We build woodworking machines for kitchen and furniture factories. Several customers still break down whole packs of board by hand, and want a rear-loading automatic panel saw with one operator at the front.

1. Take sheets up to 4500 x 2200 mm, in packs up to 600 mm high and 4200 kg.
2. A forklift sets the pack down at the rear. Its forks are 150 mm wide at 1600 mm centres, centred on the pack. Set-down height is at most 400 mm.
3. From there the saw works by itself, cutting books of sheets up to 90 mm high and 700 kg.
4. Strips 100 to 1000 mm wide come back for cross cuts and must be squared too.
5. Coated board must leave with clean edges on both faces. Cut widths repeat within 0.2 mm.
6. Books move at 50 m/min or more; the saw's empty traverse is at least 150 m/min.
7. Working height is 950 mm, to match the customers' trolleys.
8. The machine fits a bay 15 x 7.5 m, 2.5 m high, and weighs under 12 tonnes empty.
9. The site gives 400 V three-phase at 63 A, air at 6 bar and 150 mm extraction branches. The control cabinet stands outside the bay and is ordered separately.
10. The last strip must come out clear of the blade. Safety follows ISO 19085-2.
11. It runs two shifts in board dust. The operator changes blades from the floor with hand tools.
12. We expect to sell 40 a year. Our works is an ordinary steel fabrication shop with a small machine shop. This is a mid-priced product: cost matters, but a stopped shift costs the customer more.

---

The heavy loads come first. A 4200 kg pack weighs 41 kN. A 90 mm book of full sheets at 700 kg/m³ is 4.5 x 2.2 x 0.09 x 700 = 620 kg, so the 700 kg limit covers dense board. The book has to travel from the pack to the cut without being lifted, so everything it slides on sits near 950 mm.

**Getting 41 kN up from a low floor**

Three separate roller conveyors receive the pack. With the pack against the line of the squaring fence, the forks drop into the gaps beside the middle conveyor, the right one with 105 mm to spare. Roller tops are at 345 mm, and the lift deck continues at that height.

A scissor lift under the deck is the obvious choice, but the deck's deepest beams are only 18 mm off the floor when down. It would need a pit. Instead, four Tr50x8 screws hang in columns at the sides. Deck and pack weigh about (2050 + 4200) x 9.81 = 61 kN. One 290 N m gearmotor gives 290 x 2π/0.008 x 0.94 x 0.33 = 71 kN. At a thread efficiency of 0.33 the screws hold by themselves. Four synchronised motors would do the same work with four drives, so I link the screws by chain. A switch counts teeth at the last screw, so a broken chain stops the lift. A safety nut runs unloaded below each bronze nut.

The deck rollers meet at a central spine, which takes half the pack. Two 220 x 220 x 10 tubes carry most of it across. At 10 kN each they bend 10,250 x 4660³ / (48 x 210,000 x 5.9e7) = 1.7 mm. The 120 x 160 x 10 section of the other cross beams would bend more than three times as far. The near one still takes about 6.3 kN of the spine's load. With its fascia it sags 6300 x 5260³ / (48 x 210,000 x 2.4e7) = 3.8 mm, but the toe edge under it hangs only 3 mm over the floor tie, so a flatter tie is needed.

**Pushing a book off, then holding it**

A pusher runs on two high rails. Four one-way dogs push the top book off the pack; on the way back they swing up and trail over it. Board sliding on board at a friction of 0.3 needs 700 x 9.81 x 0.3 = 2.1 kN. The 6.4 N m servo through 16:1 and a 72 mm pinion gives about 2.6 kN continuously and 7.9 kN peak, at 4500/16 x π x 0.072 = 64 m/min.

Both ends must move together. With the motor at one end of the 35 mm cross shaft, the far pinion would lag about 2.2 mm at peak force. With the reducer in the middle, both lag about 1.1 mm, nearly alike. Only the right wheels have flanges. The left ones float, because welded rails 5.2 m apart won't be parallel to a tenth.

On the table, eight grippers take the book's rear edge. They crowd towards the fence, where narrow strips lie. Each jaw opens 108 mm and presses with 1714 x 215/462 = 0.8 kN. The fingers run in grooves in the table, and the stop faces are about 30 mm past the cut when the end switch trips, and 60 mm past it at the buffers, so the last strip is pushed clear. Four stops rise through the table to square the book's front edge. A roller on a rodless cylinder presses strips against the fence, from 70 to 1200 mm wide.

**The cut**

The blade works from below. Its flange radius is 54 mm, table and bed take 30 mm, and I keep 2 mm under the bed. A 400 mm blade then stands 200 - 54 - 30 - 2 = 114 mm above the table. A 350 mm blade would reach 89 mm and not get through the book. The 11 kW motor drives it at 2900 x 140/100 = 4060 rpm, or 85 m/s at the rim. A conical scorer 360 mm ahead cuts the lower face first. Shim rings bring the two blades into line.

The carriage carries both blades on vee wheels along two ground guides. Long ball rails would also run true, but their recirculating balls would live in the chips; here the bearings are sealed and eccentric bushes take out the play. The rear beam, 150 x 300 x 10 on legs 2250 mm apart, bends about 0.04 mm under an estimated 350 kg carriage. At 3000 rpm through 5:1 and a 90 mm pinion, it runs at 170 m/min.

An extraction hose dragged through 5 m at that speed would wear out. Instead, the blade hood narrows to a neck that slides between two rubber lips over a fixed suction channel. The neck is 21 x 681 mm at its narrowest, within a tenth of the area of one port's 140 mm opening.

Two 100 mm cylinders press the clamping beam down with 8.6 kN. It opens 140 mm, because the gripper noses must pass under it with 8 mm clear. A shaft with pinions keeps it level. If only one end meets board at full pressure, that shaft alone would let the other end sink 2 to 3 mm, so pressure drops to 1.5 bar for a single strip.

**Making forty a year**

Forty sets don't repay casting patterns. Frames are sawn tube and laser-cut plate, welded; covers are folded sheet. Spindles, wheels and pulleys are turned. Phenolic table tops are routed. Rollers, long racks, ball guides, cylinders, reducers and motors are bought.

Welded frames this long won't come out true, so accuracy is made locally. The carriage's guide seats are ground after welding, shim packs of 5 mm sit at the beam's guides and bridge, and the pusher racks are set from their guides with a gauge.

The saw base comes first. The carriage rolls in from one end before that end is closed. Beam, lift and table follow, then the rails, with the pusher rolled in from the rear. Conveyors and fences come last. Energy chains feed the pusher and the carriage. The main blade is changed behind the left door and the scorer behind the right, each after four star knobs on the door, three on the hood cover and one central bolt.

**Check against the brief**

- **Sheets and packs:** met once the floor tie is flatter; until then a full pack presses the toe edge on to it, which stops the lift. A 4500 mm sheet is cut through. The raised grippers clear a pack 746 mm high, and the lift has 71 kN for 61 kN. A photocell hung under the pusher rails looks across at 1020 mm and stops packs over 675 mm. Looking through the rails themselves, at 1255 mm, it would miss packs between 746 and 910 mm high, and the grippers would run into them.
- **Forklift and set-down height:** the height is met, at 345 mm. The forks are missed for sheets shorter than about 3500 mm: with such a pack against the fence line, a fork comes down on a conveyor. All three conveyors need new widths and spacing to suit the shortest pack, a length still to be given.
- **Books:** met. For 90 mm, the jaws open 108 mm and the blade reaches 114 mm.
- **Strips:** met, 70 to 1200 mm for the 100 to 1000 asked.
- **Clean edges and 0.2 mm repeatability:** to be tested. The pusher's scale reads to 0.01 mm, but only on the left rail, so it can't see skew. The cross shaft gives 1.1/3.95 = 0.28 mm per kN at one end, so the right rail needs a scale too.
- **Speeds:** met, 64 and 170 m/min against 50 and 150.
- **Working height:** met, 950 mm.
- **Bay:** met, 13.05 m long, 6.56 m wide over the post feet and 2.18 m high, in 15 x 7.5 x 2.5 m.
- **Mass:** met on estimate, about 9 tonnes of the 12 without the cabinet. Heavy steel could add a tonne or more and still pass.
- **Supplies:** met. Rated motor currents add up to 57 A of the 63. Air is 6 bar and the ports are 150 mm.
- **Last strip:** met, pushed about 30 mm past the cut before the end switch trips.
- **ISO 19085-2:** missed until carriage and pusher have shock absorbers, as the weak spots show; the rest is to be tested. The light grid, trip bar, finger curtain and door locks are in place. The fence panels start 300 mm above the floor, and a person could crawl under them to the lift, so a skirt closes the space below each one down to 50 mm. The guard at the left end of the saw base reaches down as far. Where the 150 mm chip ducts leave the base, the skirts have a 160 mm hole. For a foot, ISO 13857 asks 180 mm behind a gap of up to 60 mm; the lift deck is 417 mm in.
- **Two-shift duty:** to be tested.
- **Blade change:** to be tested. It needs only spanners, but the scorer's bolt and the cover's top knob sit behind the front beam and another knob behind a front leg, so these must be reached round through a gap of about 150 mm. It is also slower than a powered clamp.
- **Volume and works:** the processes suit 40 a year; the long ground guides, and their seats ground on the welded base, are the exceptions and may have to go out.
- **Price:** not costed; parts and shop hours have to be added up.

Some weak spots remain:

- The raised scorer starts only 0.7 mm clear of a 4500 mm sheet. Board may be 5 mm over length (EN 312), so the carriage must park further out.
- At peak force the reducer's 8 mm cross pin sees 7900 x 36/35/50 = 160 MPa in shear, reversing. The pin is hardened for that, and still needs a fatigue test. Its hole in the C45 shaft sees 6 x 7900 x 36/(8 x 35²) = 174 MPa of reversing pressure, too much to stay tight, so a clamping hub must take the torque.
- The rubber buffers can't absorb a full-speed carriage, ½ x 350 x 2.83² = 1.4 kJ, so the drive's safe travel limits have to hold. Shock absorbers that take this energy and the drive's push must replace them; their stroke has to be worked out and may lengthen the base. The pusher, at an estimated 600 kg, brings ½ x 600 x 1.06² = 0.34 kJ to its own rubber buffers and needs absorbers as well.

The model that follows doesn't have the new conveyors, the shock absorbers or the other changes above yet. All hold up its release. How short is your customers' shortest pack?

design.py (build123d, millimetres) builds the pieces and their assembly, and ends with product, the parts list, where each made piece names the folder of its shop programs. Its other words: bodies: what moves as one, the first standing still; joins: how the copies of a body hold; joints: a tree, each at 0 in the pose drawn; stops: copies that meet at the end of a range; loops: pins that close a linkage; couples: gears, screws, belts and cables; cables: drawn only; order: each copy with the way it comes from, and how far; show: about six seconds of the product at work; stands: false if it is held, hung or bolted down; mounted: what a wall, door or bench holds; bends: pressed aside as the other moves; carries: the load of its use; yearly: how many are made in a year; spec: the ratings, loads, sizes and flows of such a product; drives: what moves each axis; tools: tool points with their payload. Part 1 of 7:

FILE: design.py
"""Rear-loading beam saw with lift table, 4500 cut. x runs along the cut, y from the loading end to the operator, z up."""

import math
from contextlib import contextmanager
from functools import cache

from build123d import *


def both(size):
    return (-size, size)


def about(middle, width):
    return (middle - width / 2, middle + width / 2)


def mid(span):
    return (span[0] + span[1]) / 2


def grid(us, vs):
    return [(u, v) for u in us for v in vs]


def square(side, u=0, v=0):
    return grid(about(u, side), about(v, side))


def bolt_circle(d, count, start=0, u=0, v=0):
    angles = [math.radians(start + 360 * k / count) for k in range(count)]
    return [(u + d / 2 * math.cos(a), v + d / 2 * math.sin(a)) for a in angles]


# ---- Main sizes ----
SIDES = (1, -1)  # right, left
TABLE_Z = 950  # working height
CUT_Y = 6900  # the cut line
SQUARE_X = 2325  # face of the squaring fence
ROLLER_TOP = 345  # conveyors and lowered deck
BEND_RATIO = 1.5  # inside radius of every fold, in thicknesses
PITCH = {3: 0.5, 4: 0.7, 5: 0.8, 6: 1, 8: 1.25, 10: 1.5, 12: 1.75, 16: 2, 20: 2.5}  # metric coarse threads
CLEAR = {3: 3.4, 4: 4.5, 5: 5.5, 6: 6.6, 8: 9, 10: 11, 12: 13.5, 16: 17.5, 20: 22}  # their clearance holes
MODULE = 3  # all racks and pinions
BACKLASH = 0.2
TOOTH = math.pi * MODULE
RACK_W, RACK_BACK, RACK_BEVEL = 30, 26, 4  # width; pitch line to back; bevels at the back of the long racks
WHEEL_D, WHEEL_RIM, WHEEL_W, WHEEL_OFFSET = 80, 6, 34, 32  # guide wheels: tread, flanges, width, middle from their plate
BUFFER_D, BUFFER_L = 40, 40
SEAT_GRIP, SLIP = 0.02, 0.02  # seats and pin holes N7 are so much under size, keyed bores H7 so much over
FOOT_D, FOOT_H = 100, 130  # levelling foot M20

# Roller chains ISO 606: pitch, roller, plate height, width, teeth of their sprockets
CHAIN_08B = (12.7, 8.5, 11, 14, 12)
CHAIN_12B = (19.05, 12.1, 16, 23, 21)
CHAIN_16B = (25.4, 15.9, 21, 36, 15)

# Air cylinders ISO 15552 by bore: square, screw centres, screw, rod, its thread (to order), spigot, length less stroke
CYLINDERS = {50: (65, 46.5, 8, 20, 12, 40, 106), 63: (78, 56.5, 8, 20, 12, 45, 121), 100: (115, 89, 10, 25, 16, 55, 138)}
ROD_OUT = {50: 37, 63: 37, 100: 51}  # face to rod shoulder, drawn in
CYLINDER_NOSE = {50: 27, 63: 28, 100: 35}  # length of the spigot
ROD_THREAD_L, CYLINDER_CAP = 16, 35
ROD_SET = 14  # a rod that sets a height has a longer thread, and stands so far out of its lug, with a lock nut
CLINCH = {3: (4.2, 6.3, 1.5), 6: (8.7, 11, 4)}  # clinch nuts: hole, body, height

STEEL, SHEET, ALLOY, C45 = "mild steel S235", "steel DC01", "alloy steel 42CrMo4", "steel C45"
GREY, WHITE, BEIGE, RED = "#c6c9c6 paint", "#e6e6e2 paint", "#b3ab98 paint", "#b3202a paint"
DARK, ZINC, BRIGHT, BLACK = "#34363a paint", "zinc steel", "steel", "blackened steel"

# ---- Saw base. Here y is measured from the cut line; all of it ----
BASE_HALF, BASE_CAP = 3000, 20
BASE_END = BASE_HALF + BASE_CAP
REAR_BEAM, FRONT_BEAM = ((-440, -290), (620, 920)), ((200, 280), (740, 920))
BASE_LEGS, REAR_LEG_Y = (-2250, 0, 2250), (-900, -700)
SOLE_Z = (60, 80)
BASE_FEET = grid(both(130), (-915, 315))
END_BOLTS = (grid((mid(REAR_BEAM[0]),), (680, 860)), grid((mid(FRONT_BEAM[0]),), (785, 875)))
CHANNEL_HALF, CHANNEL_RIM, CHANNEL_TOP = 90, 25, 195
LIP_RIDGE, LIP_T = 243, 3  # two rubber lips shut the channel like a roof
BASE_TRAY_Y, BASE_TRAY_TOP = (-620, -280), 125  # for the carriage's energy chain
PORT_D, CHIP_PORT = 150, (0, 154)
BED_Z = (REAR_BEAM[1][1], 935)  # steel plates under the phenolic table
TOP_HALF, SLOT_HALF = 2333, 4
TOP_SCREW_X, REAR_TOP_SCREWS, FRONT_TOP_SCREWS = (100, 750, 1400, 2150), (-250, -60), (100, 184)
LANE_W, LANE_DEPTH, LANE_END = 44, 13, 115
TOP_RAMP = (20, 3)  # leads a book on to the table: length and fall
WAY_Y, WAY_H, WAY_SEAT_W = (-278.5, -251.5), 40, 50  # carriage guides
VEE_FLAT, VEE_RIM, VEE_WHEEL_END = 8, 5, 44.5  # crest of their 90 degree edge; the wheels' flanges and outer face
VEE_HUB_D = 55  # it stands out of that face and passes the guides' seats
ECCENTRIC_D, ECCENTRIC_HEAD = 24, 3
WAY_Z = (620, 878)
WAY_SCREWS, WAY_SCREW_IN = [k * 240 for k in range(-12, 13)], 12.5
SAW_RACK_Z = 763
SKIRT_Z, SKIRT_ROWS, LEG_SCREW_X = (100, 778), (200, 765), 65
SKIRT_SCREWS = grid((LEG_SCREW_X, BASE_LEGS[2] - LEG_SCREW_X), SKIRT_ROWS) + [(BASE_LEGS[2] / 2, SKIRT_ROWS[1])]
DOOR_SCREWS = grid((BASE_LEGS[2] + LEG_SCREW_X, BASE_END + 10), SKIRT_ROWS)
HANDLE_PITCH, HANDLE_AT = 120, (2650, 620)
HANDLE_SCREWS = grid(about(HANDLE_AT[0], HANDLE_PITCH), HANDLE_AT[1:])
SWITCH_ARM_W, SWITCH_ARM_T, SWITCH_ARM_L = 30, 8, (75, 55)  # for the carriage's end switches, and for the doors' locks
CARRIAGE_SWITCH_Y, DOOR_SWITCH_Z = -226, 500

# ---- Saw carriage, about the main spindle, blades down; all of it ----
PARK_X, CARRIAGE_TRAVEL = -2560, 5000  # the working stroke; the end switches trip 15 beyond it
OVERTRAVEL, BUFFER_Z = 45, (440, 780)  # the buffers meet notches in the plate's left and right edge
PLATE_X, PLATE_Y, PLATE_Z = (-400, 520), (-233, -213), (160, 905)
BUFFER_NOTCH = OVERTRAVEL + BUFFER_L - (BASE_END + PARK_X + PLATE_X[0])
CARRIAGE_WHEELS = grid((-365, 430), (WAY_Z[0] + WAY_H + WHEEL_D / 2, WAY_Z[1] - WHEEL_D / 2))  # eccentric bushes preload the upper ones
SAW_PINION_TEETH, SAW_PINION_HUB = 30, 26
SAW_PINION = (-270, SAW_RACK_Z - MODULE * SAW_PINION_TEETH / 2)
SAW_RACK_START = PARK_X + SAW_PINION[0] - 13 * TOOTH  # so a gap stands over the pinion
PLANET_L, PLANET_BOLTS = 120, grid(both(72), both(40))
BALL_RAIL_L, BALL_GUIDE_H = 480, 36  # size 25
BALL_RAIL_SCREWS, BALL_BLOCK_BOLTS = (30, 150, 330, 450), 35
SLIDE_Y = (PLATE_Y[1] + BALL_GUIDE_H, PLATE_Y[1] + BALL_GUIDE_H + 20)
MOTOR_PLATE_Y = (PLATE_Y[1] - 12, PLATE_Y[1])
BELT_CENTRES, RIB_PITCH, TENSION = 385, 3.56, 8  # profile PK; a motor shifts so far either way
PULLEY_Y, PULLEY_HUB, HUB_WALL = (-211, -181), 16, 12
BELT_ROOM = 32  # the windows through which a belt comes off are so much larger than its pulleys
PROJECTION = 114
BLADE_T, KERF, BLADE_SEAT, FLANGE_D = 3.2, 4.4, 80, 108
BLADE_SHIM, WAVE_WASHER_H = 1, 2
DRIVE_PINS = bolt_circle(94, 2, 90)  # keep a blade from turning on its flange and undoing the bolt
SPINDLE_BEARING, SPINDLE_BEARING_Y = (30, 62, 16), (-160, -46)
SPINDLE_TAIL, SPINDLE_END, SPINDLE_KEY = 25, -200, (-196, -171)
HOUSING_D, HOUSING_SPIGOT, HOUSING_Y = 100, 70, (-165, -22)
HOUSING_BOLTS = bolt_circle(86, 6)
MAIN = dict(x=0, blade=400, top=TABLE_Z + PROJECTION, stroke=150, rails=170, rail_z=345, blocks=(390, 620), pulleys=(100, 140), ribs=7, shaft=38, motor_half=120, motor_bolts=(10, 165), pilot=130, ram=(-265, 430))
SCORER = dict(x=360, blade=200, top=TABLE_Z + 3, stroke=40, rails=130, rail_z=240, blocks=(400, 620), pulleys=(48, 100), ribs=6, shaft=24, motor_half=100, motor_bolts=(8, 115), pilot=95, ram=(0, 291 - ROD_SET))
for unit in (MAIN, SCORER):
    unit["z"] = unit["top"] - unit["blade"] / 2 - unit["stroke"]
    unit["motor_z"] = unit["z"] - BELT_CENTRES
CARRIAGE_BOX_SCREWS, CARRIAGE_WAY = grid((-345,), (235, 585)), (-345, 520)  # junction box, and the hole behind it
CHIP_HOOD_X, CHIP_HOOD_Y, CHIP_HOOD_Z, CHIP_HOOD_T = (-208, 476), (-32, 45), (272, 912), 1.5
CHIP_COVER_LOW, PLOUGH_L, PLOUGH_H, PLOUGH_ANGLE = 495, 23, 80, 30
NECK_HALF, NECK_T, NECK_Z, FUNNEL_Z = 12, 2, (228, 278), (262, 285)  # the hood narrows to a neck with the section of one port
COVER_POSTS, COVER_BOSSES = [(270, 290), (450, 290), (222, 865), (-185, 885)], [(-182, 525), (450, 525), (230, 870)]

# ---- Pressure beam and its towers, beam up; y from the cut line ----
PRESS_STROKE = 140
SHIM_T = 5  # shim packs take up what the long weldments are off
PRESS_HALF, PRESS_Y, PRESS_T = 2621 - SHIM_T, 80, 5
PRESS_Z = (TABLE_Z + PRESS_STROKE + 6, 1520)  # feet of the walls, underside of the back
PRESS_BACK_T, PRESS_END_T = 16, 15
PRESS_RAM_X = 2510
NOTCH_W, NOTCH_TOP = 54, 1265  # for the grippers
SOLE_W, SOLE_T, SOLE_Y = 48, 6, 41  # rubber under both walls, from end to end
SOLE_PAD_L = (130, 40)  # between the notches it is laid in two lengths
PRESS_GUIDE_Y, PRESS_RAIL_Z, PRESS_BLOCKS = -130, 1060, (1265, 1450)
BALANCE_Y, BALANCE_Z, BALANCE_PINION_X = 150, 1400, 2440
BALANCE_RACK_TEETH = 24
BALANCE_RACK_SCREWS = (40, 186)
SUCTION_X, SUCTION_W, SUCTION_Z = -555, 170, 1340
TOWER_X, TOWER_Y, TOWER_Z, TOWER_T = (2352, 2680), 220, (BED_Z[1] + 12, 1870), 8
TOWER_BOLTS = grid((2410, 2525, 2640), (255,))
TOWER_SHELF_Z = [PRESS_Z[1] + PRESS_BACK_T + ROD_OUT[100] - under for under in (15, 0)]
TOWER_PORT, TOWER_WAY = (2450, -135), (0, 1847)  # dust; air tubes
BLADE_GUARD_Y, BLADE_GUARD_Z = 90, (BED_Z[1] + 2, 1100)
LID_SCREWS = grid((2400, 2600), (TOWER_Z[1] - 22,))
BRIDGE_Y, BRIDGE_Z = 60, (1570, 1730)
BRIDGE_BOLTS = grid(both(84), (1610, 1700))
BRIDGE_WAY = (-1150, 1680)  # cable way in its back
BRIDGE_HALF = TOWER_X[0] - SHIM_T - 10
HOOD_Y, HOOD_LOW = 245, 1170
HOOD_SCREWS = grid([k * 1100 for k in range(-2, 3)], (0,))
TRIP_Y, TRIP_HALF, TRIP_LOW = 190, 2320, PRESS_Z[0] - 1  # the trip bar rides on the beam, 5 above its soles
TRIP_SCREWS = grid([k * 1100 for k in range(-2, 3)], (TRIP_LOW + 45,))
END_GUARD_Y, END_GUARD_LOW, END_GUARD_SCREWS = 200, TOWER_Z[0] + 3, grid((168,), (1150, 1450, 1750))  # from the towers to the fences

# ---- Finger curtain, about its rod, shut; all of it ----
CURTAIN_AXIS, CURTAIN_ROD_D, CURTAIN_SWING = (HOOD_Y + 23, 1245), 20, 60
FLAP_W, FLAP_T, FLAP_Y, FLAP_Z = 120, 2, (-15, 25), (TABLE_Z + 5 - CURTAIN_AXIS[1], 16)  # channel 120 x 40 x 2
FLAP_RING_T, FLAP_PLAY, CURTAIN_COLLAR_W = 2, 0.2, 14
FLAP_PITCH = FLAP_W + FLAP_RING_T + FLAP_PLAY
FLAP_X = [(k - 18.5) * FLAP_PITCH for k in range(38)]
CURTAIN_HALF = FLAP_X[-1] + (FLAP_PITCH + FLAP_RING_T) / 2  # a collar and the drive's hub shut the row in
CURTAIN_RAIL_Z, CURTAIN_BUSH_D = (-72, -47), 23
CURTAIN_EARS, CURTAIN_LEVERS = [FLAP_X[k] for k in (0, 9, 18, 28, 37)], [FLAP_X[k] for k in (3, 14, 23, 34)]
CURTAIN_DRIVE_X, CURTAIN_PIN_X, CURTAIN_DRIVE_BOLTS = 2362, -18, grid((45,), both(62))

# ---- Side aligner, about its roller ----
SIDE_X, SIDE_Y = 1690, -176
SIDE_ROLLER_D = 50
SIDE_REACH = (70, 1200)  # from the squaring fence
SIDE_OFFSET, SIDE_SLED_L = -110, 300
SIDE_RANGE = [SQUARE_X - reach - SIDE_ROLLER_D / 2 - SIDE_X for reach in SIDE_REACH[::-1]]
SIDE_BARREL = (SIDE_X + SIDE_OFFSET + SIDE_RANGE[0] - SIDE_SLED_L / 2, SIDE_X + SIDE_OFFSET + SIDE_RANGE[1] + SIDE_SLED_L / 2)
SIDE_BARREL_Z, SIDE_FOOT_Z = 1645, 1240
SIDE_BARREL_BOLTS = grid((SIDE_BARREL[0] - 25, SIDE_BARREL[1] + 25), about(SIDE_BARREL_Z, 60))
SIDE_SLED_BOLTS = grid(about(SIDE_OFFSET, 240), about(SIDE_BARREL_Z, 50))
FENCE_Y, FENCE_T, FENCE_FLARE = (-1700, -90), 10, (20, 150)  # it runs past the roller; its entry opens so far over such a length
FENCE_FOOT = (30, 50, 40)
FENCE_FOOT_X = SQUARE_X + FENCE_T + FENCE_FOOT[0] / 2
REAR_FENCE_SCREWS, FENCE_RAIL_Y = grid((FENCE_FOOT_X,), (-390, -140)), (5500, 6200)  # on the bed; on the last wheel rail

# ---- Operator's side ----
AIR_TABLE_X, AIR_TABLE_W, AIR_TABLE_L = (2070, 900, -300, -1500), 600, (2400, 1500)
AIR_TABLE_Y, AIR_TRAY_Z = FRONT_BEAM[0][1], 830
AIR_TABLE_BOLTS = grid(both(200), (800,))
SADDLE_H = 40
BLOWER_Y, BLOWER_BOLTS = 700, 130
CONSOLE_AT, CONSOLE_BOLTS = (2530, 1120), 110  # its arm on the right tower
CONSOLE_SCREWS = grid((0,), (400, 470))

# ---- Lift. A column's sizes are about its screw, for the right side ----
LIFT_STROKE = TABLE_Z - ROLLER_TOP
SCREW_X, SCREW_Y = 2630, (140, 1878)
SCREW_D, SCREW_LEAD, SCREW_JOURNAL = 50, 8, 35  # Tr50x8
COLUMN_X, COLUMN_Y, COLUMN_T = (-150, 90), (-80, 140), 12
COLUMN_Z = (15, 1155)
COLUMN_DUCT = 80
CAP_T = 20
SHELF_Z, CUP_H = 1030, 40  # the screw hangs from this shelf
CUP_BOLTS = grid(both(42), (0,))
FOOT_BLOCK_H, FOOT_BLOCK_BOLTS = 18, grid((0,), both(85))
LIFT_ROWS, DRIVE_ROW, SPROCKET_TOP = (45.5, 73.5), 80, 100  # heights of the side chains, the cross chain and the drive chain
LIFT_MOTOR_Y = SCREW_Y[1] + 495
SIDE_IDLER, CROSS_IDLER = (SCREW_X - 84, SCREW_Y[1] - 480), (SCREW_X - 1000, SCREW_Y[0] + 154)  # they take up the chains
IDLER_W, IDLER_PLATE_T = 18, 20
CHAIN_REST_X, CHAIN_REST_L = [*(k * 875 for k in range(-2, 2)), 2050], 300  # under the cross chain
LIFT_MOTOR_BOLTS = square(150)
STAND_Z, STAND_HALF, STAND_EARTH = 130, 115, (60, 50)
TIE_Y, TIE_HALF = (-200, -140), 2480
TIE_BOLT = (2455, mid(TIE_Y))
DECK_BEAM_Z, DECK_BEAM_W = (78, 238), 120
DECK_BEAM_Y = [y - 220 for y in SCREW_Y] + [2460]
DECK_BEAM_HALF = 2705
DECK_SIDE_Z = (88, DECK_BEAM_Z[1])  # the cross chain passes under the side beams
GIRDER_W, GIRDER_T, GIRDER_Z = 220, 10, (18, DECK_BEAM_Z[1])  # two girders carry the spine under the pack
DECK_HALF, DECK_Y = 2340, (-200, 2700)  # inside the side angles
DECK_SIDE_X = (2330, 2430)
DECK_ROLLER_D, DECK_PITCH = 102, 254  # 20 chain pitches
DECK_AXLE_Z = ROLLER_TOP - DECK_ROLLER_D / 2
DECK_ROLLERS = [mid(DECK_Y) + (k - 5.5) * DECK_PITCH for k in range(12)]
DECK_ROWS = (71, 48)
DECK_DRIVEN = 8
DECK_MOTOR = (mid(DECK_ROLLERS[DECK_DRIVEN : DECK_DRIVEN + 2]), 152.5)
SPINE_HALF, SPINE_Z, SPINE_BAR = 109, 338, (18, 30)
SPINE_SLOT = (155, 1690)
SPINE_SCREWS = grid((mid(SPINE_BAR),), (-20, 2520))
BRACKET_Z = (DECK_BEAM_Z[1], DECK_BEAM_Z[1] + 20)
NUT_BOLTS = bolt_circle(92, 4, 45)
SHOE_X, SHOE_Y, SHOE_H = about(COLUMN_X[0] + COLUMN_T / 2, 56), (-125, -55), 30
SHOE_BOLTS = grid(about(mid(SHOE_X), 30), (-105,))

# ---- Support table ----
WALL_Y, WALL_T, WALL_Z = 2800, 5, (120, 920)
WALL_PLATES = ((-2070, -745), (-380, -120), (240, 2065))
WALL_SCREWS = ((-1700, -850), (-250,), (350, 1700))  # their x, for each plate
TRESTLE_Y = (WALL_Y + 40, 4400, 5850)
TRESTLE_Z = (782, 902)
TRESTLE_X, TRESTLE_LEG_X = (-2300, 2410), 1800
LOW_TUBE_Z = 240
POST_X, POST_W = 2670, 100  # rail posts
TRACK_X = (-1940, -1515, -880, -260, 370, 795, 1205, 1615, 1935, 2130, 2340)  # wheel rails
TRACK_W, TRACK_TOP, TRACK_Y = 80, 942, (WALL_Y, 6440)
TABLE_WHEEL_D, TABLE_WHEEL_W = 50, 20
TABLE_WHEEL_Z = TABLE_Z + 0.5 - TABLE_WHEEL_D / 2  # a book steps down from them to the saw table
TABLE_WHEELS = [(SIDES[k % 2], 2990 + 300 * k) for k in range(12)]  # side and y
COVER_TOP, COVER_T = 940, 3
COVER_W = {"slim": 105, "narrow": 195, "stop": 195, "wide": 405}
COVER_X = {"slim": [1775], "narrow": [-2150, -1728, 582, 1000], "stop": [1410], "wide": [-1198, -570, 55]}
COVER_SCREWS = grid((0,), TRESTLE_Y[::2])
COVER_WINDOW = ((-165, 85), (3200, 4100))  # in the last wide cover
ALIGNER_D, ALIGNER_GUIDE_D, ALIGNER_TOP = 40, 50, 935
ALIGNER_IN, ALIGNER_Y = {"wide": -118, "stop": 0}, TRESTLE_Y[0] + 40 + ALIGNER_GUIDE_D / 2  # from the middle of their covers
ALIGNER_X = [x + ALIGNER_IN[kind] for kind in ALIGNER_IN for x in COVER_X[kind]]  # the last squares sheets that lie short against the fence
ALIGNER_FACE_Z, ALIGNER_STROKE = 648, 125  # the stops rise over the highest book

# ---- Pusher rails ----
RAIL_X, RAIL_W, RAIL_Z = 2600, 160, (1175, 1335)  # HEB 160, welded up from flats
RAIL_FLANGE, RAIL_WEB = 12, 8
RAIL_Y = (-1620, 2520, 6660)  # rear end, splice, front end
RAIL_INSIDE = (RAIL_Z[0] + RAIL_FLANGE, RAIL_Z[1] - RAIL_FLANGE)
BARRIER_AT = (-940, 1020)  # y and z of the over-height photocell's beam: over a full pack, under the raised grippers
RAIL_BOLT_X, RAIL_BOLT_PITCH = 2650, 50
STUB_Y = 6535  # the rails' front ends rest on the saw base here
RAIL_SEATS = (*SCREW_Y, TRESTLE_Y[0], STUB_Y)
GUIDE_W = 20  # the pusher's wheel guides
GUIDE_X, GUIDE_L = 2542, 3920
GUIDE_Y = (515, 515 + GUIDE_L)  # middles
GUIDE_SCREWS = [-1850, -1070, -170, 930, 1760]
RACK_TEETH, RACK_SCREW_Z = 200, -14.5  # of one stock length
RACK_SCREWS, RACK_SCREW_END = 8, 60  # in each length; the outer ones from its ends
RAIL_RACK_Z = RAIL_INSIDE[1] - 2 - RACK_BACK  # it hangs clear of the head, and is set from the guide by a gauge
STOP_BLOCK = (120, 170, 90)
STOP_Z = 1240

# ---- Pusher, as it stands ----
PUSHER_TRAVEL = (-6750, 460)  # the grippers' stop faces end 60 past the cut
PUSHER_Y, PUSHER_Z = (5600, 5800), (1185, 1385)
PUSHER_WAYS, CABLE_WAY_D = grid((400, 545), (1345,)), 40  # cable ways in the beam's back
TRUCK_X, TRUCK_Y, TRUCK_Z = (2490, 2510), (5340, 5940), (1180, 1345)
WHEEL_BEARING = (20, 47, 20.6)
WHEEL_SEAT = about(WHEEL_OFFSET, WHEEL_BEARING[2])
CIRCLIP_T, CIRCLIP_GROOVE_D, CIRCLIP_GROOVE_W = 1.75, 49.5, 1.85  # DIN 472 for a bore of 47
PUSHER_WHEELS = grid((5395, 5885), (RAIL_INSIDE[0] + GUIDE_W + WHEEL_D / 2,))
COUNTER_D = 32
COUNTER_ROLLERS = grid((5460, 5830), (RAIL_INSIDE[1] - COUNTER_D / 2 - 0.3,))  # they only keep the trucks from tipping
PINION_TEETH, PINION_W, PINION_HUB = 24, 27, 37
SHAFT_D = 35
SHAFT_Y, SHAFT_Z = 5530, RAIL_RACK_Z - MODULE * PINION_TEETH / 2
RACK_START = SHAFT_Y - 735 * TOOTH  # so a gap stands over the pinion
SHAFT_HALF = RAIL_X - RAIL_WEB / 2 - 2
PIN_D, PIN_AT = 8, 18  # cross pin, from the hub's end
FLANGE_BEARING_PITCH = 130
FLANGE_BEARING_BOLTS = grid(both(FLANGE_BEARING_PITCH / 2), (0,))
FLAG_Y, FLAG_Z = (5620, 5780), (1209, 1229)  # for the end switches
REDUCER_HALF, REDUCER_TOP, REDUCER_PIN_X, REDUCER_BOLTS = 80, 205, -97, square(100)
SERVO_SIDE, SERVO_L, SERVO_BOLTS = 115, 230, square(92)
PUSHER_RATIO = 16

# ---- Grippers ----
GRIPPER_LANE = 85  # from a wheel rail
GRIPPER_X = [TRACK_X[k] - GRIPPER_LANE for k in (1, 3, 4, 6, 7, 8, 9, 10)]
GRIPPER_LIFT, GRIPPER_LIFT_X = 150, (-575, 1865)  # equally far from the centre of gravity of bar and grippers
LIFTER_BODY = (162, 78, 227)  # guided cylinder
LIFTER_BOLTS, LIFTER_FOOT_BOLTS = grid(both(55), (40, 80)), grid(both(55), (18,))
BAR_X, BAR_Y, BAR_Z = (-1700, 2320), (5895, 5995), (1105, 1205)
LIFTER_HALF, LIFTER_SLIDE_Y = 70, (BAR_Y[0] - 25, BAR_Y[0])
LIFTER_BRACKET_Y = (LIFTER_SLIDE_Y[0] - BALL_GUIDE_H - 20, LIFTER_SLIDE_Y[0] - BALL_GUIDE_H)
LIFTER_RAIL_Z, LIFTER_BLOCKS, LIFTER_PAD_BOLTS = 1190, (1245, 1465), grid(both(48), (1220, 1350))
LIFTER_RAM = (125, PUSHER_Y[1] + mid(SLIDE_Y) - PLATE_Y[1], 1353)  # outward from its guide
LIFTER_LUG_Z = LIFTER_RAM[2] + ROD_OUT[63] + ROD_SET
GRIPPER_L = 505  # bar to stop face
GRIPPER_GAP, GRIPPER_T, GRIPPER_BOLTS = 25, 6, grid(both(36), about(mid(BAR_Z), 50))
FINGER_Z, FINGER_OUT, FINGER_LEAD = (TABLE_Z - 8.5, TABLE_Z - 0.5), 35, (3, 4)  # lead-ins below and above
GRIPPER_NOSE_Z = 1082  # it passes under the raised pressure beam
JAW_PIVOT, JAW_ARM, JAW_STROKE = (55, 1006), 215, 50  # y and z; pivot to cylinder
JAW_T, JAW_PAD_T, JAW_SLOT_UP = 12, 4, 45
JAW_BUSH_D, JAW_PIN_D = 22, 16
CLEVIS_PIN_D, CLEVIS_L = 12, 48  # pin to threaded end
JAW_SWING = math.atan(JAW_STROKE / 2 / JAW_ARM)  # either way from level
CLEVIS_AT = (JAW_PIVOT[0] + JAW_ARM, JAW_PIVOT[1] + JAW_SLOT_UP / math.cos(JAW_SWING) + JAW_STROKE / 2)  # jaw open
JAW_SEAT_Z = [CLEVIS_AT[1] + CLEVIS_L + ROD_OUT[63] - under for under in (10, 0)]

# ---- Push-off dogs, about their pivots ----
DOG_X, DOG_PIVOT = (-1728, -480, 582, 1775), (5680, 1150)
DOG_T, DOG_FACE, DOG_TIP_Z, DOG_PIN_D, DOG_EAR_T = 15, 75, TABLE_Z + 3, 20, 25

# ---- Electrics and air ----
BOX_SCREW_Z = (340, 650)  # terminal box on the right rail post
EARTH_Z = 250  # earth screws on that post and on the saw base
FLOOR_BOX, FLOOR_BOX_SIDE = (2300, -420), 120  # beside the right conveyor
SWITCH_L, SWITCH_GAP = 28, 2  # thread of an inductive switch; face to target, of the 4 that it reaches
SWITCH_REACH = SWITCH_L + SWITCH_GAP
AIR_UNIT_SCREWS = grid(both(60), (400, 620))
VALVE_BOX, VALVE_BOX_SIZE = (2300, mid(PUSHER_Y)), (170, 120, 70)
BOARD, BOARD_T, BOARD_HOLES, STANDOFF_H = (120, 80), 1.6, grid(both(54), both(34)), 12
VALVE_BOX_SCREWS = [(VALVE_BOX[0] + x, VALVE_BOX[1] + y) for x, y in BOARD_HOLES]
VALVE_LID_SCREWS = grid(both(50), (52,))
PUSHER_VALVES = (420, mid(PUSHER_Y))
VALVES, VALVE_EARS = 10, grid(both(60), (0,))
PUSHER_VALVE_SCREWS = [(PUSHER_VALVES[0] + x, PUSHER_VALVES[1]) for x, _ in VALVE_EARS]
TRUCK_TOP_SCREWS = (5840, 5890)
JUNCTION_SCREWS = grid((62,), (130, 480))  # from a rail length's rear end
BARRIER_SCREWS = grid(about(BARRIER_AT[0], 140), BARRIER_AT[1:])
CHAIN_X, CHAIN_TRAY_Y = 2590, (2700, 5700)  # the energy chain unrolls on the right rail, from the near end of its tray
RAIL_SWITCHES = [(edge + end + side * 25, FLAG_Z[0] + 5) for edge, end, side in zip(FLAG_Y, PUSHER_TRAVEL, SIDES)]
PACK_SENSORS, SENSOR_SHELF_Z = ((2410, 600), (-2410, 1350)), DECK_BEAM_Z[1] + 90  # on the deck's side angles
LIFT_SWITCH_Z = (mid(BRACKET_Z), mid(BRACKET_Z) + LIFT_STROKE)
HEIGHT_SENSORS, HEIGHT_SENSOR_EARS = grid((-1100, 1180), (mid(PUSHER_Y),)), grid(both(35), (0,))  # under the pusher beam

# ---- Conveyors, about their middles ----
CONVEYOR_X, CONVEYOR_Y = (-1970, 360, 1810), -1250
CONVEYOR_HALF_W, CONVEYOR_HALF_L = 335, 895
CONVEYOR_Z = (228, 335)  # side channels
CONVEYOR_WEB, CONVEYOR_T = 295, 4  # inner face and thickness of the side channels
CONVEYOR_ROLLER_D, CONVEYOR_PITCH = 89, 241.3  # 19 chain pitches
CONVEYOR_AXLE_Z = ROLLER_TOP - CONVEYOR_ROLLER_D / 2
CONVEYOR_ROLLERS = [(k - 3.5) * CONVEYOR_PITCH for k in range(8)]
CONVEYOR_TUBE = (-290, 235)
CONVEYOR_ROWS = (255, 278)  # chain rows
CONVEYOR_DRIVEN = 5  # the gearmotor turns this roller and the next
CONVEYOR_MOTOR = (mid(CONVEYOR_ROLLERS[CONVEYOR_DRIVEN : CONVEYOR_DRIVEN + 2]), 115)
CONVEYOR_LEGS = grid(both(322), (-795, 695))
CONVEYOR_LEG_Z, CONVEYOR_FOOT_T = (100, 222), 20
CONVEYOR_TOP_SCREWS = grid((320,), (-720, 0, 720))
CONVEYOR_EARTH = (0, 64)  # on the motor's plate
CHAIN_GUARD_SCREWS = grid((320,), about(CONVEYOR_MOTOR[0], 160))
AXLE_D = 20  # of all rollers

# Worm gearmotor
WORM_BOLTS, WORM_SHAFT, WORM_ROW = 70, 20, 46  # square of its face; shaft; face to chain row
WORM_PLATE_T, WORM_SET_SCREW = 10, [(WORM_ROW - 14, 0)]

# ---- Guard fences ----
GUARD_X = (3135, -3285)
GUARD_PITCH = 1120
GUARD_POSTS = [k * GUARD_PITCH for k in range(-3, 8)]
GUARD_POST, GUARD_FOOT_T = 40, 8
GUARD_Z = (300, 1830)
GUARD_T = 1.5
GUARD_FACE = -12  # the sheet's place between the posts
GUARD_SCREWS = grid((4,), (420, 1710))
GUARD_SKIRT_Z, GUARD_SKIRT_SCREWS = (50, 298), grid((4,), (100, 250))  # the gap under it keeps a foot from the lift
GRID_BEAMS, GRID_SCREWS, STOP_BOX_SCREWS = (300, 600, 900, 1200), grid((0,), (220, 1280)), grid((0,), (1380, 1540))  # on the first posts
GUARD_HOLES = grid([k * 89 for k in range(-5, 6)], [1690 - k * 48 for k in range(5)])

# ---- Features. Each is sketched square to an axis, in the other two coordinates, and runs over a span along it ----
AXES = {"X": Vector(1, 0, 0), "Y": Vector(0, 1, 0), "Z": Vector(0, 0, 1)}
CUT = Mode.SUBTRACT
CENTRE = ((0, 0),)


def square_to(axis, at):
    return {"X": Plane.YZ.offset(at), "Y": Plane.XZ.offset(-at), "Z": Plane.XY.offset(at)}[axis]


def point(axis, at, u, v):
    return {"X": (at, u, v), "Y": (u, at, v), "Z": (u, v, at)}[axis]


def run_along(outline, axis, span, mode=Mode.ADD):
    extrude(outline.sketch, amount=span[1] - span[0], dir=AXES[axis], mode=mode)


def slab(axis, span, u, v, corner=0, mode=Mode.ADD):
    """A plate, bar or window from u[0] to u[1] and v[0] to v[1]."""
    with BuildSketch(square_to(axis, span[0])) as outline, Locations((mid(u), mid(v))):
        Rectangle(abs(u[1] - u[0]), abs(v[1] - v[0]))
        if corner:
            fillet(outline.vertices(), corner)
    run_along(outline, axis, span, mode)


def prism(axis, span, points, corner=0, mode=Mode.ADD):
    """A plate or window of any outline."""
    with BuildSketch(square_to(axis, span[0])) as outline:
        with BuildLine():
            Polyline(*points, close=True)
        make_face()
        if corner:
            fillet(outline.vertices(), corner)
    run_along(outline, axis, span, mode)


def rods(axis, span, d, points=CENTRE, mode=Mode.ADD):
    with BuildSketch(square_to(axis, span[0])) as outline, Locations(*points):
        Circle(d / 2)
    run_along(outline, axis, span, mode)


def holes(axis, span, d, points=CENTRE):
    rods(axis, span, d, points, CUT)


def slots(axis, span, length, width, points, angle=0):
    with BuildSketch(square_to(axis, span[0])) as outline, Locations(*points):
        SlotOverall(length, width, rotation=angle)
    run_along(outline, axis, span, CUT)


def hexagon(axis, span, flats, mode=Mode.ADD):
    with BuildSketch(square_to(axis, span[0])) as outline:
        RegularPolygon(flats / 2, 6, major_radius=False)
    run_along(outline, axis, span, mode)


def spin(profile, axis="Z", centre=(0, 0), mode=Mode.ADD):
    """A turned shape from its half section: (radius, place along the axis)."""
    origin, radial = point(axis, 0, *centre), AXES["Y" if axis == "X" else "X"]
    with BuildSketch(Plane(origin, x_dir=radial, z_dir=radial.cross(AXES[axis]))) as outline:
        with BuildLine():
            Polyline(*profile, close=True)
        make_face()
    revolve(outline.sketch, Axis(origin, AXES[axis]), mode=mode)


def tapped(axis, face, depth, d, points=CENTRE):
    """Blind threads from a face; the depth's sign gives their way. The drill runs three pitches further."""
    way, core = math.copysign(1, depth), (d - PITCH[d]) / 2
    floor = face + depth + way * 3 * PITCH[d]
    for centre in points:
        spin([(0, face), (d / 2, face), (d / 2, face + depth), (core, face + depth), (core, floor), (0, floor + way * 0.6 * core)], axis, centre, CUT)


def countersunk(axis, face, depth, d, points):
    """Through holes for ISO 10642 heads."""
    cone = math.copysign(1.12 * d - CLEAR[d] / 2, depth)
    for centre in points:
        spin([(0, face), (1.12 * d, face), (CLEAR[d] / 2, face + cone), (CLEAR[d] / 2, face + depth), (0, face + depth)], axis, centre, CUT)


def tube(axis, span, u, v, wall):
    """Rectangular hollow section, EN 10219."""
    slab(axis, span, u, v, corner=2 * wall)
    slab(axis, span, (u[0] + wall, u[1] - wall), (v[0] + wall, v[1] - wall), corner=wall, mode=CUT)


def angle_bar(axis, span, heel, u_leg, v_leg, wall):
    """Angle section with its heel at a point; the legs' signs give their ways."""
    (u, v), du, dv = heel, math.copysign(wall, u_leg), math.copysign(wall, v_leg)
    prism(axis, span, [(u, v), (u + u_leg, v), (u + u_leg, v + dv), (u + du, v + dv), (u + du, v + v_leg), (u, v + v_leg)])


def fold(axis, span, middle_line, thickness):
    """Folded sheet about its middle line."""
    with BuildSketch(square_to(axis, span[0])) as outline:
        with BuildLine():
            FilletPolyline(*middle_line, radius=(BEND_RATIO + 0.5) * thickness)
        trace(line_width=thickness)
    run_along(outline, axis, span)


def key_bar(axis, span, d, width, height, mode=Mode.ADD):
    """A shaft's key or a hub's keyway, DIN 6885, standing so high over the shaft."""
    slab(axis, span, (0, d / 2 + height), both(width / 2), mode=mode)


def spur_teeth(span, teeth):
    """An involute wheel along Z, 20 degrees, with a tooth on +X."""
    pitch_r = MODULE * teeth / 2
    base_r, tip_r, root_r = pitch_r * math.cos(math.radians(20)), pitch_r + MODULE, pitch_r - 1.25 * MODULE
    involute = lambda r: math.tan(math.acos(base_r / r)) - math.acos(base_r / r)
    half = lambda r: (TOOTH / 2 - BACKLASH) / (2 * pitch_r) + involute(pitch_r) - involute(r)
    polar = lambda r, a: (r * math.cos(a), r * math.sin(a))
    radii = [base_r + (tip_r + 0.6 - base_r) * (k / 5) ** 1.5 for k in range(6)]
    flank = [(r, math.pi / teeth - half(r)) for r in radii]
    foot = flank[0][1] * 0.55
    with BuildSketch(mode=Mode.PRIVATE) as gap:
        with BuildLine():
            for side in (1, -1):
                Spline(*[polar(r, side * a) for r, a in flank])
                TangentArc(polar(base_r, side * flank[0][1]), polar(root_r, side * foot), tangent=polar(-1, side * flank[0][1]))
            Line(polar(root_r, -foot), polar(root_r, foot))
            Line(polar(flank[-1][0], -flank[-1][1]), polar(*flank[-1]))
        make_face()
    with BuildSketch(Plane.XY.offset(span[0])) as outline:
        Circle(tip_r)
        with PolarLocations(0, teeth, start_angle=180 / teeth):
            add(gap.sketch, mode=CUT)
    run_along(outline, "Z", span)


def rack_bar(teeth):
    """A rack along X, teeth up, pitch line at z = 0, a gap at x = 0 and at each end."""
    slope, line = math.tan(math.radians(20)), []
    root, tip = TOOTH / 4 - 1.25 * MODULE * slope, TOOTH / 4 + MODULE * slope
    for k in range(teeth):
        line += [(k * TOOTH + root, -1.25 * MODULE), (k * TOOTH + tip, MODULE), ((k + 1) * TOOTH - tip, MODULE), ((k + 1) * TOOTH - root, -1.25 * MODULE)]
    prism("Y", both(RACK_W / 2), [(0, -RACK_BACK), (0, -1.25 * MODULE), *line, (teeth * TOOTH, -1.25 * MODULE), (teeth * TOOTH, -RACK_BACK)])


def chain_radii(chain):
    """Pitch radius of a chain's sprocket, and the radius that its plates lie on."""
    pitch_r = chain[0] / 2 / math.sin(math.pi / chain[4])
    return pitch_r, pitch_r - chain[2] / 2


def sprocket_row(axis, at, chain):
    pitch_r, seat_r = chain_radii(chain)
    rods(axis, about(at, chain[3]), 2 * seat_r)
    with BuildSketch(square_to(axis, at - chain[3] / 5)) as outline:
        Circle(pitch_r + 0.3 * chain[1])
        with PolarLocations(pitch_r, chain[4]):
            Circle(chain[1] / 2, mode=CUT)
    run_along(outline, axis, about(at, 0.4 * chain[3]))


def wrap(axis, span, centres, radius, mode=Mode.ADD):
    """All that a band takes in round wheels of one size."""
    with BuildSketch(square_to(axis, span[0])) as outline:
        if len(centres) == 2:
            SlotArc(Edge.make_line(*centres), 2 * radius)
        else:
            Polygon(*centres, align=None)
            offset(amount=radius)
    run_along(outline, axis, span, mode)


def chain_loop(axis, centres, chain):
    """A closed roller chain, drawn as a band with room for the teeth"""
    pitch_r, seat_r = chain_radii(chain)
    wrap(axis, about(0, chain[3]), centres, seat_r + chain[2])
    wrap(axis, about(0, chain[3]), centres, seat_r + 0.05, CUT)
    wrap(axis, about(0, 0.5 * chain[3]), centres, pitch_r + 0.35 * chain[1], CUT)


# ---- The list of pieces ----
PIECES = {}


def listed(**entry):
    def enter(make):
        folder = make.__name__.removeprefix("make_")
        once = cache(make)
        once.piece = folder.replace("_", " ").capitalize()
        PIECES[once.piece] = entry if "bought" in entry else {"folder": folder, **entry}
        return once

    return enter


def made(material, finish, **more):
    return listed(material=material, finish=finish, **more)


def bought(name, finish, grams, **more):
    return listed(bought=name, finish=finish, grams=grams, **more)


def threads(axis, span, d, points=CENTRE, male=False):
    return [{"male": male, "d": d, "pitch": PITCH[d], "from": point(axis, span[0], *p), "to": point(axis, span[1], *p)} for p in points]


# ---- Standard parts ----
SCREW_NAMES = {"ISO4762": "Cap screw", "ISO4017": "Hex bolt", "ISO7380": "Button screw", "ISO10642": "Countersunk screw", "ISO4026": "Set screw"}
RING_NAMES = {"ISO4032": "Nut", "ISO7040": "Lock nut", "CLINCH": "Clinch nut", "ISO7089": "Washer"}
FLATS = {6: 10, 8: 13, 10: 16, 12: 18, 16: 24, 20: 30}
HEX_HEAD = {6: 4, 8: 5.3, 10: 6.4, 12: 7.5, 16: 10, 20: 12.5}
NUT_HEIGHT = {12: 10.8, 16: 14.8, 20: 18}
LOCK_NUT_HEIGHT = {12: 14.4, 16: 19.6}
WASHERS = {6: (6.4, 12, 1.6), 16: (17, 30, 3)}
CAP_HEAD = {3: 5.5, 4: 7, 5: 8.5, 6: 10, 8: 13, 10: 16, 12: 18, 16: 24}
SOCKET = {3: 2.5, 4: 3, 5: 4, 6: 5, 8: 6, 10: 8, 12: 10, 16: 14}


@cache
def make_screw(standard, d, length):
    with BuildPart() as screw:
        rods("Z", (-length, 0), d)
        if standard == "ISO4017":
            hexagon("Z", (0, HEX_HEAD[d]), FLATS[d])
        elif standard == "ISO4762":
            rods("Z", (0, d), CAP_HEAD[d])
            hexagon("Z", (0.45 * d, d), SOCKET[d], CUT)
        elif standard == "ISO4026":
            hexagon("Z", (-0.4 * d, 0), d / 2, CUT)
        elif standard == "ISO7380":
            spin([(0, 0), (0.875 * d, 0), (0.875 * d, 0.1 * d), (0.68 * d, 0.38 * d), (0.4 * d, 0.55 * d), (0, 0.55 * d)])
            hexagon("Z", (0.2 * d, d), 0.62 * d, CUT)
        else:
            spin([(0, 0), (1.12 * d, 0), (d / 2, -0.62 * d), (0, -0.62 * d)])
            hexagon("Z", (-0.35 * d, 0), 0.62 * d, CUT)
    return screw.part


def hex_nut(d):
    hexagon("Z", (0, NUT_HEIGHT[d]), FLATS[d])
    holes("Z", (0, NUT_HEIGHT[d]), d)


@cache
def make_nut(d):
    with BuildPart() as nut:
        hex_nut(d)
    return nut.part


@cache
def make_lock_nut(d):
    with BuildPart() as nut:
        hex_nut(d)
        spin([(d / 2, NUT_HEIGHT[d]), (0.47 * FLATS[d], NUT_HEIGHT[d]), (0.4 * FLATS[d], LOCK_NUT_HEIGHT[d]), (d / 2, LOCK_NUT_HEIGHT[d])])
    return nut.part


@cache
def make_clinch_nut(d):
    shank, body, height = CLINCH[d]
    with BuildPart() as nut:
        spin([(d / 2, -0.9), (shank / 2, -0.9), (shank / 2, 0), (body / 2, 0), (body / 2, height), (d / 2, height)])
    return nut.part


@cache
def make_washer(d):
    bore, outside, thickness = WASHERS[d]
    with BuildPart() as washer:
        rods("Z", (0, thickness), outside)
        holes("Z", (0, thickness), bore)
    return washer.part


@listed(bought="ISO4032 M20", finish=BLACK)
def make_foot_nut():
    with BuildPart() as nut:
        hex_nut(20)
    return nut.part


@bought("levelling foot M20, plate 100", ZINC, 750, threads=threads("Z", (30, FOOT_H), 20, male=True))
def make_levelling_foot():
    with BuildPart() as foot:
        spin([(0, 0), (FOOT_D / 2, 0), (FOOT_D / 2, 6), (16, 16), (0, 16)])
        hexagon("Z", (16, 30), FLATS[16])
        rods("Z", (30, FOOT_H), 20)
    return foot.part


@bought("rubber buffer 40 x 40 with stud M8", "black rubber", 90, material="rubber NR", threads=threads("Z", (-15, 0), 8, male=True))
def make_buffer():
    with BuildPart() as buffer:
        spin([(0, -15), (4, -15), (4, 0), (BUFFER_D / 2, 0), (BUFFER_D / 2, BUFFER_L - 8), (BUFFER_D / 2 - 5, BUFFER_L), (0, BUFFER_L)])
    return buffer.part


@bought("star knob 32 with stud M6 x 12", "black plastic", 15, threads=threads("Z", (-12, 0), 6, male=True))
def make_star_knob():
    with BuildPart() as knob:
        rods("Z", (-12, 0), 6)
        rods("Z", (0, 12), 14)
        rods("Z", (12, 22), 32)
        holes("Z", (12, 22), 10, bolt_circle(36, 6))
    return knob.part


def cylinder_barrel(bore, stroke):
    """Its face is z = 0 and the rod leaves along +Z."""
    side, centres, screw, rod, _, spigot, dead = CYLINDERS[bore]
    length = stroke + dead
    for cap in ((-CYLINDER_CAP, 0), (-length, CYLINDER_CAP - length)):
        slab("Z", cap, both(side / 2), both(side / 2), corner=6)
    rods("Z", (-length, 0), bore + 8)
    rods("Z", (0, CYLINDER_NOSE[bore]), spigot - 0.1)
    rods("Z", (CYLINDER_CAP - length, -CYLINDER_CAP), screw + 4, square(centres))
    holes("Z", (-60 - stroke, -40), bore)
    holes("Z", (-40, CYLINDER_NOSE[bore]), rod + 0.1)
    holes("Z", (-18, 0), screw, square(centres))


def cylinder_rod(bore, stroke, longer=0):
    """Drawn in, in its barrel's place."""
    rod, thread = CYLINDERS[bore][3:5]
    rods("Z", (-60 - stroke, -40 - stroke), bore - 0.1)
    rods("Z", (-40 - stroke, ROD_OUT[bore]), rod)
    rods("Z", (ROD_OUT[bore], ROD_OUT[bore] + ROD_THREAD_L + longer), thread)


def cylinder_name(bore, stroke):
    """Those that hold a weight up keep it there when the air fails."""
    holding = (bore, stroke) in ((100, PRESS_STROKE), (63, GRIPPER_LIFT))
    return f"air cylinder ISO 15552 {bore} x {stroke}, 6 bar, with end switches" + " and pilot check valves" * holding


def rear_port(bore, stroke):
    """How far the rear port lies behind the face."""
    return stroke + CYLINDERS[bore][6] - CYLINDER_CAP / 2


def barrel_of(bore, stroke, grams):
    face = threads("Z", (0, -18), CYLINDERS[bore][2], square(CYLINDERS[bore][1]))
    return bought(cylinder_name(bore, stroke), "aluminium", grams, threads=face)


def rod_of(bore, stroke, grams, longer=0):
    end = threads("Z", (ROD_OUT[bore], ROD_OUT[bore] + ROD_THREAD_L + longer), CYLINDERS[bore][4], male=True)
    return bought(cylinder_name(bore, stroke), "chrome", grams, threads=end)


def cylinder_face(axis, span, bore, u=0, v=0):
    """The holes of a plate that a cylinder is screwed to."""
    _, centres, screw, _, _, spigot, _ = CYLINDERS[bore]
    holes(axis, span, spigot + 0.5, [(u, v)])
    holes(axis, span, CLEAR[screw], square(centres, u, v))


# ---- Saw base ----
@made(STEEL, GREY)
def make_rear_beam():
    with BuildPart() as beam:
        tube("X", both(BASE_HALF), *REAR_BEAM, 10)
        holes("Y", about(REAR_BEAM[0][1], 22), 8, saw_rack_screws())
    return beam.part


def saw_rack_screws():
    return [(SAW_RACK_START + along, SAW_RACK_Z - RACK_SCREW_Z) for along in rack_screws(3)]


@bought("rack module 3, 30 x 29, hardened and ground, three lengths of 1885", BLACK, 34000)
def make_carriage_rack():
    with BuildPart() as rack:
        butted_rack(3)
    return rack.part


@made(STEEL, GREY)
def make_front_beam():
    face = about(FRONT_BEAM[0][1], 18)
    with BuildPart() as beam:
        tube("X", both(BASE_HALF), *FRONT_BEAM, 8)
        holes("Y", face, 8, [(x + u, z) for x in AIR_TABLE_X for u, z in AIR_TABLE_BOLTS])
        holes("Y", face, 6, [(side * x, z) for x, z in SKIRT_SCREWS + DOOR_SCREWS for side in SIDES if x < BASE_HALF and z == SKIRT_ROWS[1]])
    return beam.part


def beam_cap(section, bolts):
    slab("X", both(BASE_CAP / 2), *section, corner=16)
    holes("X", both(BASE_CAP / 2), 16, bolts)


@made(STEEL, GREY)
def make_rear_beam_cap():
    with BuildPart() as cap:
        beam_cap(REAR_BEAM, END_BOLTS[0])
    return cap.part


@made(STEEL, GREY)
def make_front_beam_cap():
    with BuildPart() as cap:
        beam_cap(FRONT_BEAM, END_BOLTS[1])
    return cap.part


@made(STEEL, GREY)
def make_base_sole():
    with BuildPart() as sole:
        slab("Z", SOLE_Z, both(165), (-950, 350), corner=20)
        holes("Z", SOLE_Z, 20, BASE_FEET)
    return sole.part


@made(STEEL, GREY)
def make_rear_leg():
    """It stands back from the beam, to let the main motor pass."""
    with BuildPart() as leg:
        tube("Z", (SOLE_Z[1], 880), both(100), REAR_LEG_Y, 8)
        holes("Y", about(REAR_LEG_Y[0], 18), 6, AIR_UNIT_SCREWS + [(0, EARTH_Z)])
    return leg.part


@made(STEEL, GREY)
def make_leg_arm():
    with BuildPart() as arm:
        tube("Y", (REAR_LEG_Y[1], REAR_BEAM[0][0]), both(70), (660, 860), 8)
    return arm.part


@made(STEEL, GREY)
def make_front_leg():
    with BuildPart() as leg:
        tube("Z", (SOLE_Z[1], FRONT_BEAM[1][0]), both(100), FRONT_BEAM[0], 8)
        holes("Y", about(FRONT_BEAM[0][1], 18), 6, grid(both(LEG_SCREW_X), SKIRT_ROWS[:1]))
    return leg.part


@made(STEEL, DARK)
def make_chip_channel():
    wall, rim, low, top = CHANNEL_HALF, CHANNEL_HALF + CHANNEL_RIM, SOLE_Z[1] + 1.5, CHANNEL_TOP - 1.5
    with BuildPart() as channel:
        fold("X", (0, BASE_END - 2), [(-rim, top), (-wall, top), (-wall, low), (wall, low), (wall, top), (rim, top)], 3)
    return channel.part


@bought("rubber sealing lip 100 x 3 for a suction duct, by the metre", "black rubber", 2800, material="rubber NBR", flexible=True)
def make_channel_lip():
    """The suction draws the pair shut; the carriage's hood parts them as it passes."""
    heel, rim, foot = CHANNEL_HALF + 4, CHANNEL_HALF + CHANNEL_RIM, CHANNEL_TOP + LIP_T
    with BuildPart() as lip:
        prism("X", both(BASE_END - 1), [(rim, CHANNEL_TOP), (rim, foot), (heel, foot), (0.2, LIP_RIDGE), (0.2, LIP_RIDGE - LIP_T), (heel, CHANNEL_TOP)])
    return lip.part


@made(STEEL, GREY)
def make_base_tray():
    (rear, front), low = BASE_TRAY_Y, SOLE_Z[1] + 1.5
    with BuildPart() as tray:
        fold("X", (0, BASE_END - 2), [(rear, BASE_TRAY_TOP), (rear, low), (front, low), (front, BASE_TRAY_TOP)], 3)
    return tray.part


@made(STEEL, GREY)
def make_way_seat():
    """Reaches well over the flat of the beam, and is ground true after welding."""
    with BuildPart() as seat:
        slab("X", both(BASE_HALF), (REAR_BEAM[0][1], WAY_Y[0]), (-WAY_SCREW_IN, WAY_SEAT_W - WAY_SCREW_IN))
        holes("Y", (REAR_BEAM[0][1], WAY_Y[0]), 8, grid(WAY_SCREWS, (0,)))
    return seat.part


@made("wear steel 450 HB", BRIGHT)
def make_carriage_guide():
    """Its vee edge holds the carriage both up and sideways."""
    with BuildPart() as guide:
        slab("X", both(BASE_HALF), WAY_Y, (-WAY_SCREW_IN, WAY_H - WAY_SCREW_IN))
        chamfer(guide.edges().filter_by(Axis.X).group_by(Axis.Z)[-1], (WAY_Y[1] - WAY_Y[0] - VEE_FLAT) / 2)
        holes("Y", WAY_Y, CLEAR[8], grid(WAY_SCREWS, (0,)))
    return guide.part

def bed_plate(span, top_screws, side):
    z = about(0, BED_Z[1] - BED_Z[0])
    slab("Z", z, (0, BASE_END), span)
    holes("Z", z, 6, grid(TOP_SCREW_X, top_screws))
    holes("Z", z, 8, [(x, side * y) for x, y in TOWER_BOLTS])


@made(STEEL, GREY)
def make_rear_bed():
    with BuildPart() as bed:
        bed_plate((REAR_BEAM[0][0], -2 * SLOT_HALF), REAR_TOP_SCREWS, -1)
        holes("Z", both(10), 6, REAR_FENCE_SCREWS)
    return bed.part


@made(STEEL, GREY)
def make_front_bed():
    with BuildPart() as bed:
        bed_plate((2 * SLOT_HALF, FRONT_BEAM[0][1]), FRONT_TOP_SCREWS, 1)
    return bed.part


def lanes(side):
    return [x for x in GRIPPER_X if x * side > 0]


def rear_top(side):
    """Grooved for the grippers' fingers, with a ramp at its rear edge."""
    span, (length, fall) = (REAR_BEAM[0][0], -SLOT_HALF), TOP_RAMP
    slab("Z", (BED_Z[1], TABLE_Z), (side * 0.5, side * TOP_HALF), span)
    prism("X", both(TOP_HALF), [(span[0], TABLE_Z - fall), (span[0] + length, TABLE_Z), (span[0], TABLE_Z)], mode=CUT)
    for x in lanes(side):
        slab("Z", (TABLE_Z - LANE_DEPTH, TABLE_Z), about(x, LANE_W), span, mode=CUT)
    countersunk("Z", TABLE_Z, BED_Z[1] - TABLE_Z, 6, mirrored(side, grid(TOP_SCREW_X, REAR_TOP_SCREWS)))


def front_top(side):
    """The fingers' grooves run on a little past the cut."""
    slab("Z", (BED_Z[1], TABLE_Z), (side * 0.5, side * TOP_HALF), (SLOT_HALF, FRONT_BEAM[0][1]))
    for x in lanes(side):
        slab("Z", (TABLE_Z - LANE_DEPTH, TABLE_Z), about(x, LANE_W), (-20, LANE_END), corner=8, mode=CUT)
    countersunk("Z", TABLE_Z, BED_Z[1] - TABLE_Z, 6, mirrored(side, grid(TOP_SCREW_X, FRONT_TOP_SCREWS)))


PHENOLIC = "#4a4340 plastic"


@made("phenolic laminate", PHENOLIC)
def make_right_table_top():
    with BuildPart() as top:
        rear_top(1)
    return top.part


@made("phenolic laminate", PHENOLIC)
def make_left_table_top():
    with BuildPart() as top:
        rear_top(-1)
    return top.part


@made("phenolic laminate", PHENOLIC)
def make_front_table_top():
    with BuildPart() as top:
        front_top(1)
    return top.part


@made("phenolic laminate", PHENOLIC)
def make_left_front_top():
    with BuildPart() as top:
        front_top(-1)
    return top.part


@made(STEEL, GREY)
def make_base_end_plate():
    x = both(10)
    with BuildPart() as plate:
        slab("X", x, (REAR_BEAM[0][0], FRONT_BEAM[0][1]), (SOLE_Z[0], BED_Z[1]), corner=10)
        holes("X", x, PORT_D - 10, [CHIP_PORT])
        holes("X", x, CLEAR[16], END_BOLTS[0] + END_BOLTS[1])
        holes("X", x, 8, grid((mid(PLATE_Y),), BUFFER_Z))
        tapped("Y", FRONT_BEAM[0][1], -12, 6, grid((0,), SKIRT_ROWS))
    return plate.part


def switch_arm(length):
    slab("X", (0, length), both(SWITCH_ARM_W / 2), (-SWITCH_ARM_T, 0))
    holes("Z", (-SWITCH_ARM_T, 0), 12, [(length - 20, 0)])


@made(STEEL, GREY)
def make_switch_arm():
    with BuildPart() as arm:
        switch_arm(SWITCH_ARM_L[0])
    return arm.part


@made(STEEL, GREY)
def make_switch_tab():
    with BuildPart() as tab:
        switch_arm(SWITCH_ARM_L[1])
    return tab.part


def dust_port(length):
    rods("Z", (0, length), PORT_D)
    holes("Z", (0, length), PORT_D - 6)


@made(STEEL, GREY)
def make_chip_port():
    with BuildPart() as port:
        dust_port(70)
    return port.part


@made(SHEET, GREY)
def make_base_skirt():
    with BuildPart() as skirt:
        slab("Y", both(1), (2, BASE_LEGS[2] - 2), SKIRT_Z, corner=5)
        holes("Y", both(1), CLEAR[6], SKIRT_SCREWS)
    return skirt.part


@made(SHEET, GREY)
def make_blade_door():
    """Lifts off after four star knobs, once its lock lets go. The main blade is changed behind the left one, the scorer behind the right."""
    with BuildPart() as door:
        slab("Y", both(1), (BASE_LEGS[2] + 2, BASE_END + 20), SKIRT_Z, corner=5)
        holes("Y", both(1), CLEAR[6], DOOR_SCREWS + HANDLE_SCREWS)
    return door.part


@bought("bow handle 120, tapped M6", "black plastic", 60, threads=threads("Y", (0, 12), 6, grid(both(HANDLE_PITCH / 2), (0,))))
def make_door_handle():
    with BuildPart() as handle:
        slab("Z", both(9), both(HANDLE_PITCH / 2 + 10), (0, 42), corner=4)
        slab("Z", both(9), both(HANDLE_PITCH / 2 - 10), (-20, 30), corner=10, mode=CUT)
        holes("Y", (0, 12), 6, grid(both(HANDLE_PITCH / 2), (0,)))
    return handle.part


@made(STEEL, GREY)
def make_rail_stub():
    with BuildPart() as stub:
        tube("Z", (BED_Z[1], COLUMN_Z[1]), both(POST_W / 2), both(POST_W / 2), 6)
    return stub.part


# ---- Saw carriage ----
def ball_rail_screws(unit):
    return grid(about(unit["x"], 2 * unit["rails"]), [unit["rail_z"] + z for z in BALL_RAIL_SCREWS])


def ball_block_bolts(unit):
    return [p for x, z in grid(both(unit["rails"]), unit["blocks"]) for p in square(BALL_BLOCK_BOLTS, x, z)]


def spacer_bolts(unit):
    return grid(both(unit["motor_half"] - 13), about(unit["motor_z"], 140))


@made(STEEL, WHITE)
def make_carriage_plate():
    with BuildPart() as plate:
        slab("Y", PLATE_Y, PLATE_X, PLATE_Z, corner=15)
        for unit in (MAIN, SCORER):
            half = unit["motor_half"] + TENSION + 4
            slab("Y", PLATE_Y, about(unit["x"], 2 * half), (unit["motor_z"] - half, unit["motor_z"] + unit["stroke"] + half), corner=10, mode=CUT)
            holes("Y", PLATE_Y, CLEAR[6], ball_rail_screws(unit))
            holes("Y", PLATE_Y, unit["pulleys"][0] + BELT_ROOM, [(unit["x"], unit["z"])])
        holes("Y", PLATE_Y, 100, [SAW_PINION])
        holes("Y", PLATE_Y, 8, [(SAW_PINION[0] + x, SAW_PINION[1] + z) for z, x in PLANET_BOLTS])
        holes("Y", PLATE_Y, 16, CARRIAGE_WHEELS[::2])
        holes("Y", PLATE_Y, ECCENTRIC_D, CARRIAGE_WHEELS[1::2])
        for edge, height in zip(PLATE_X, BUFFER_Z):
            slab("Y", PLATE_Y, about(edge, 2 * BUFFER_NOTCH), about(height, BUFFER_D + 16), corner=6, mode=CUT)
        holes("Y", PLATE_Y, CLEAR[8], COVER_POSTS)
        holes("Y", PLATE_Y, 6, CARRIAGE_BOX_SCREWS)
        holes("Y", PLATE_Y, 36, [CARRIAGE_WAY])
    return plate.part


@made(STEEL, WHITE)
def make_ram_bracket():
    with BuildPart() as bracket:
        slab("Z", (0, 12), both(42), (PLATE_Y[1] - mid(SLIDE_Y), 42))
        cylinder_face("Z", (0, 12), 63)
    return bracket.part
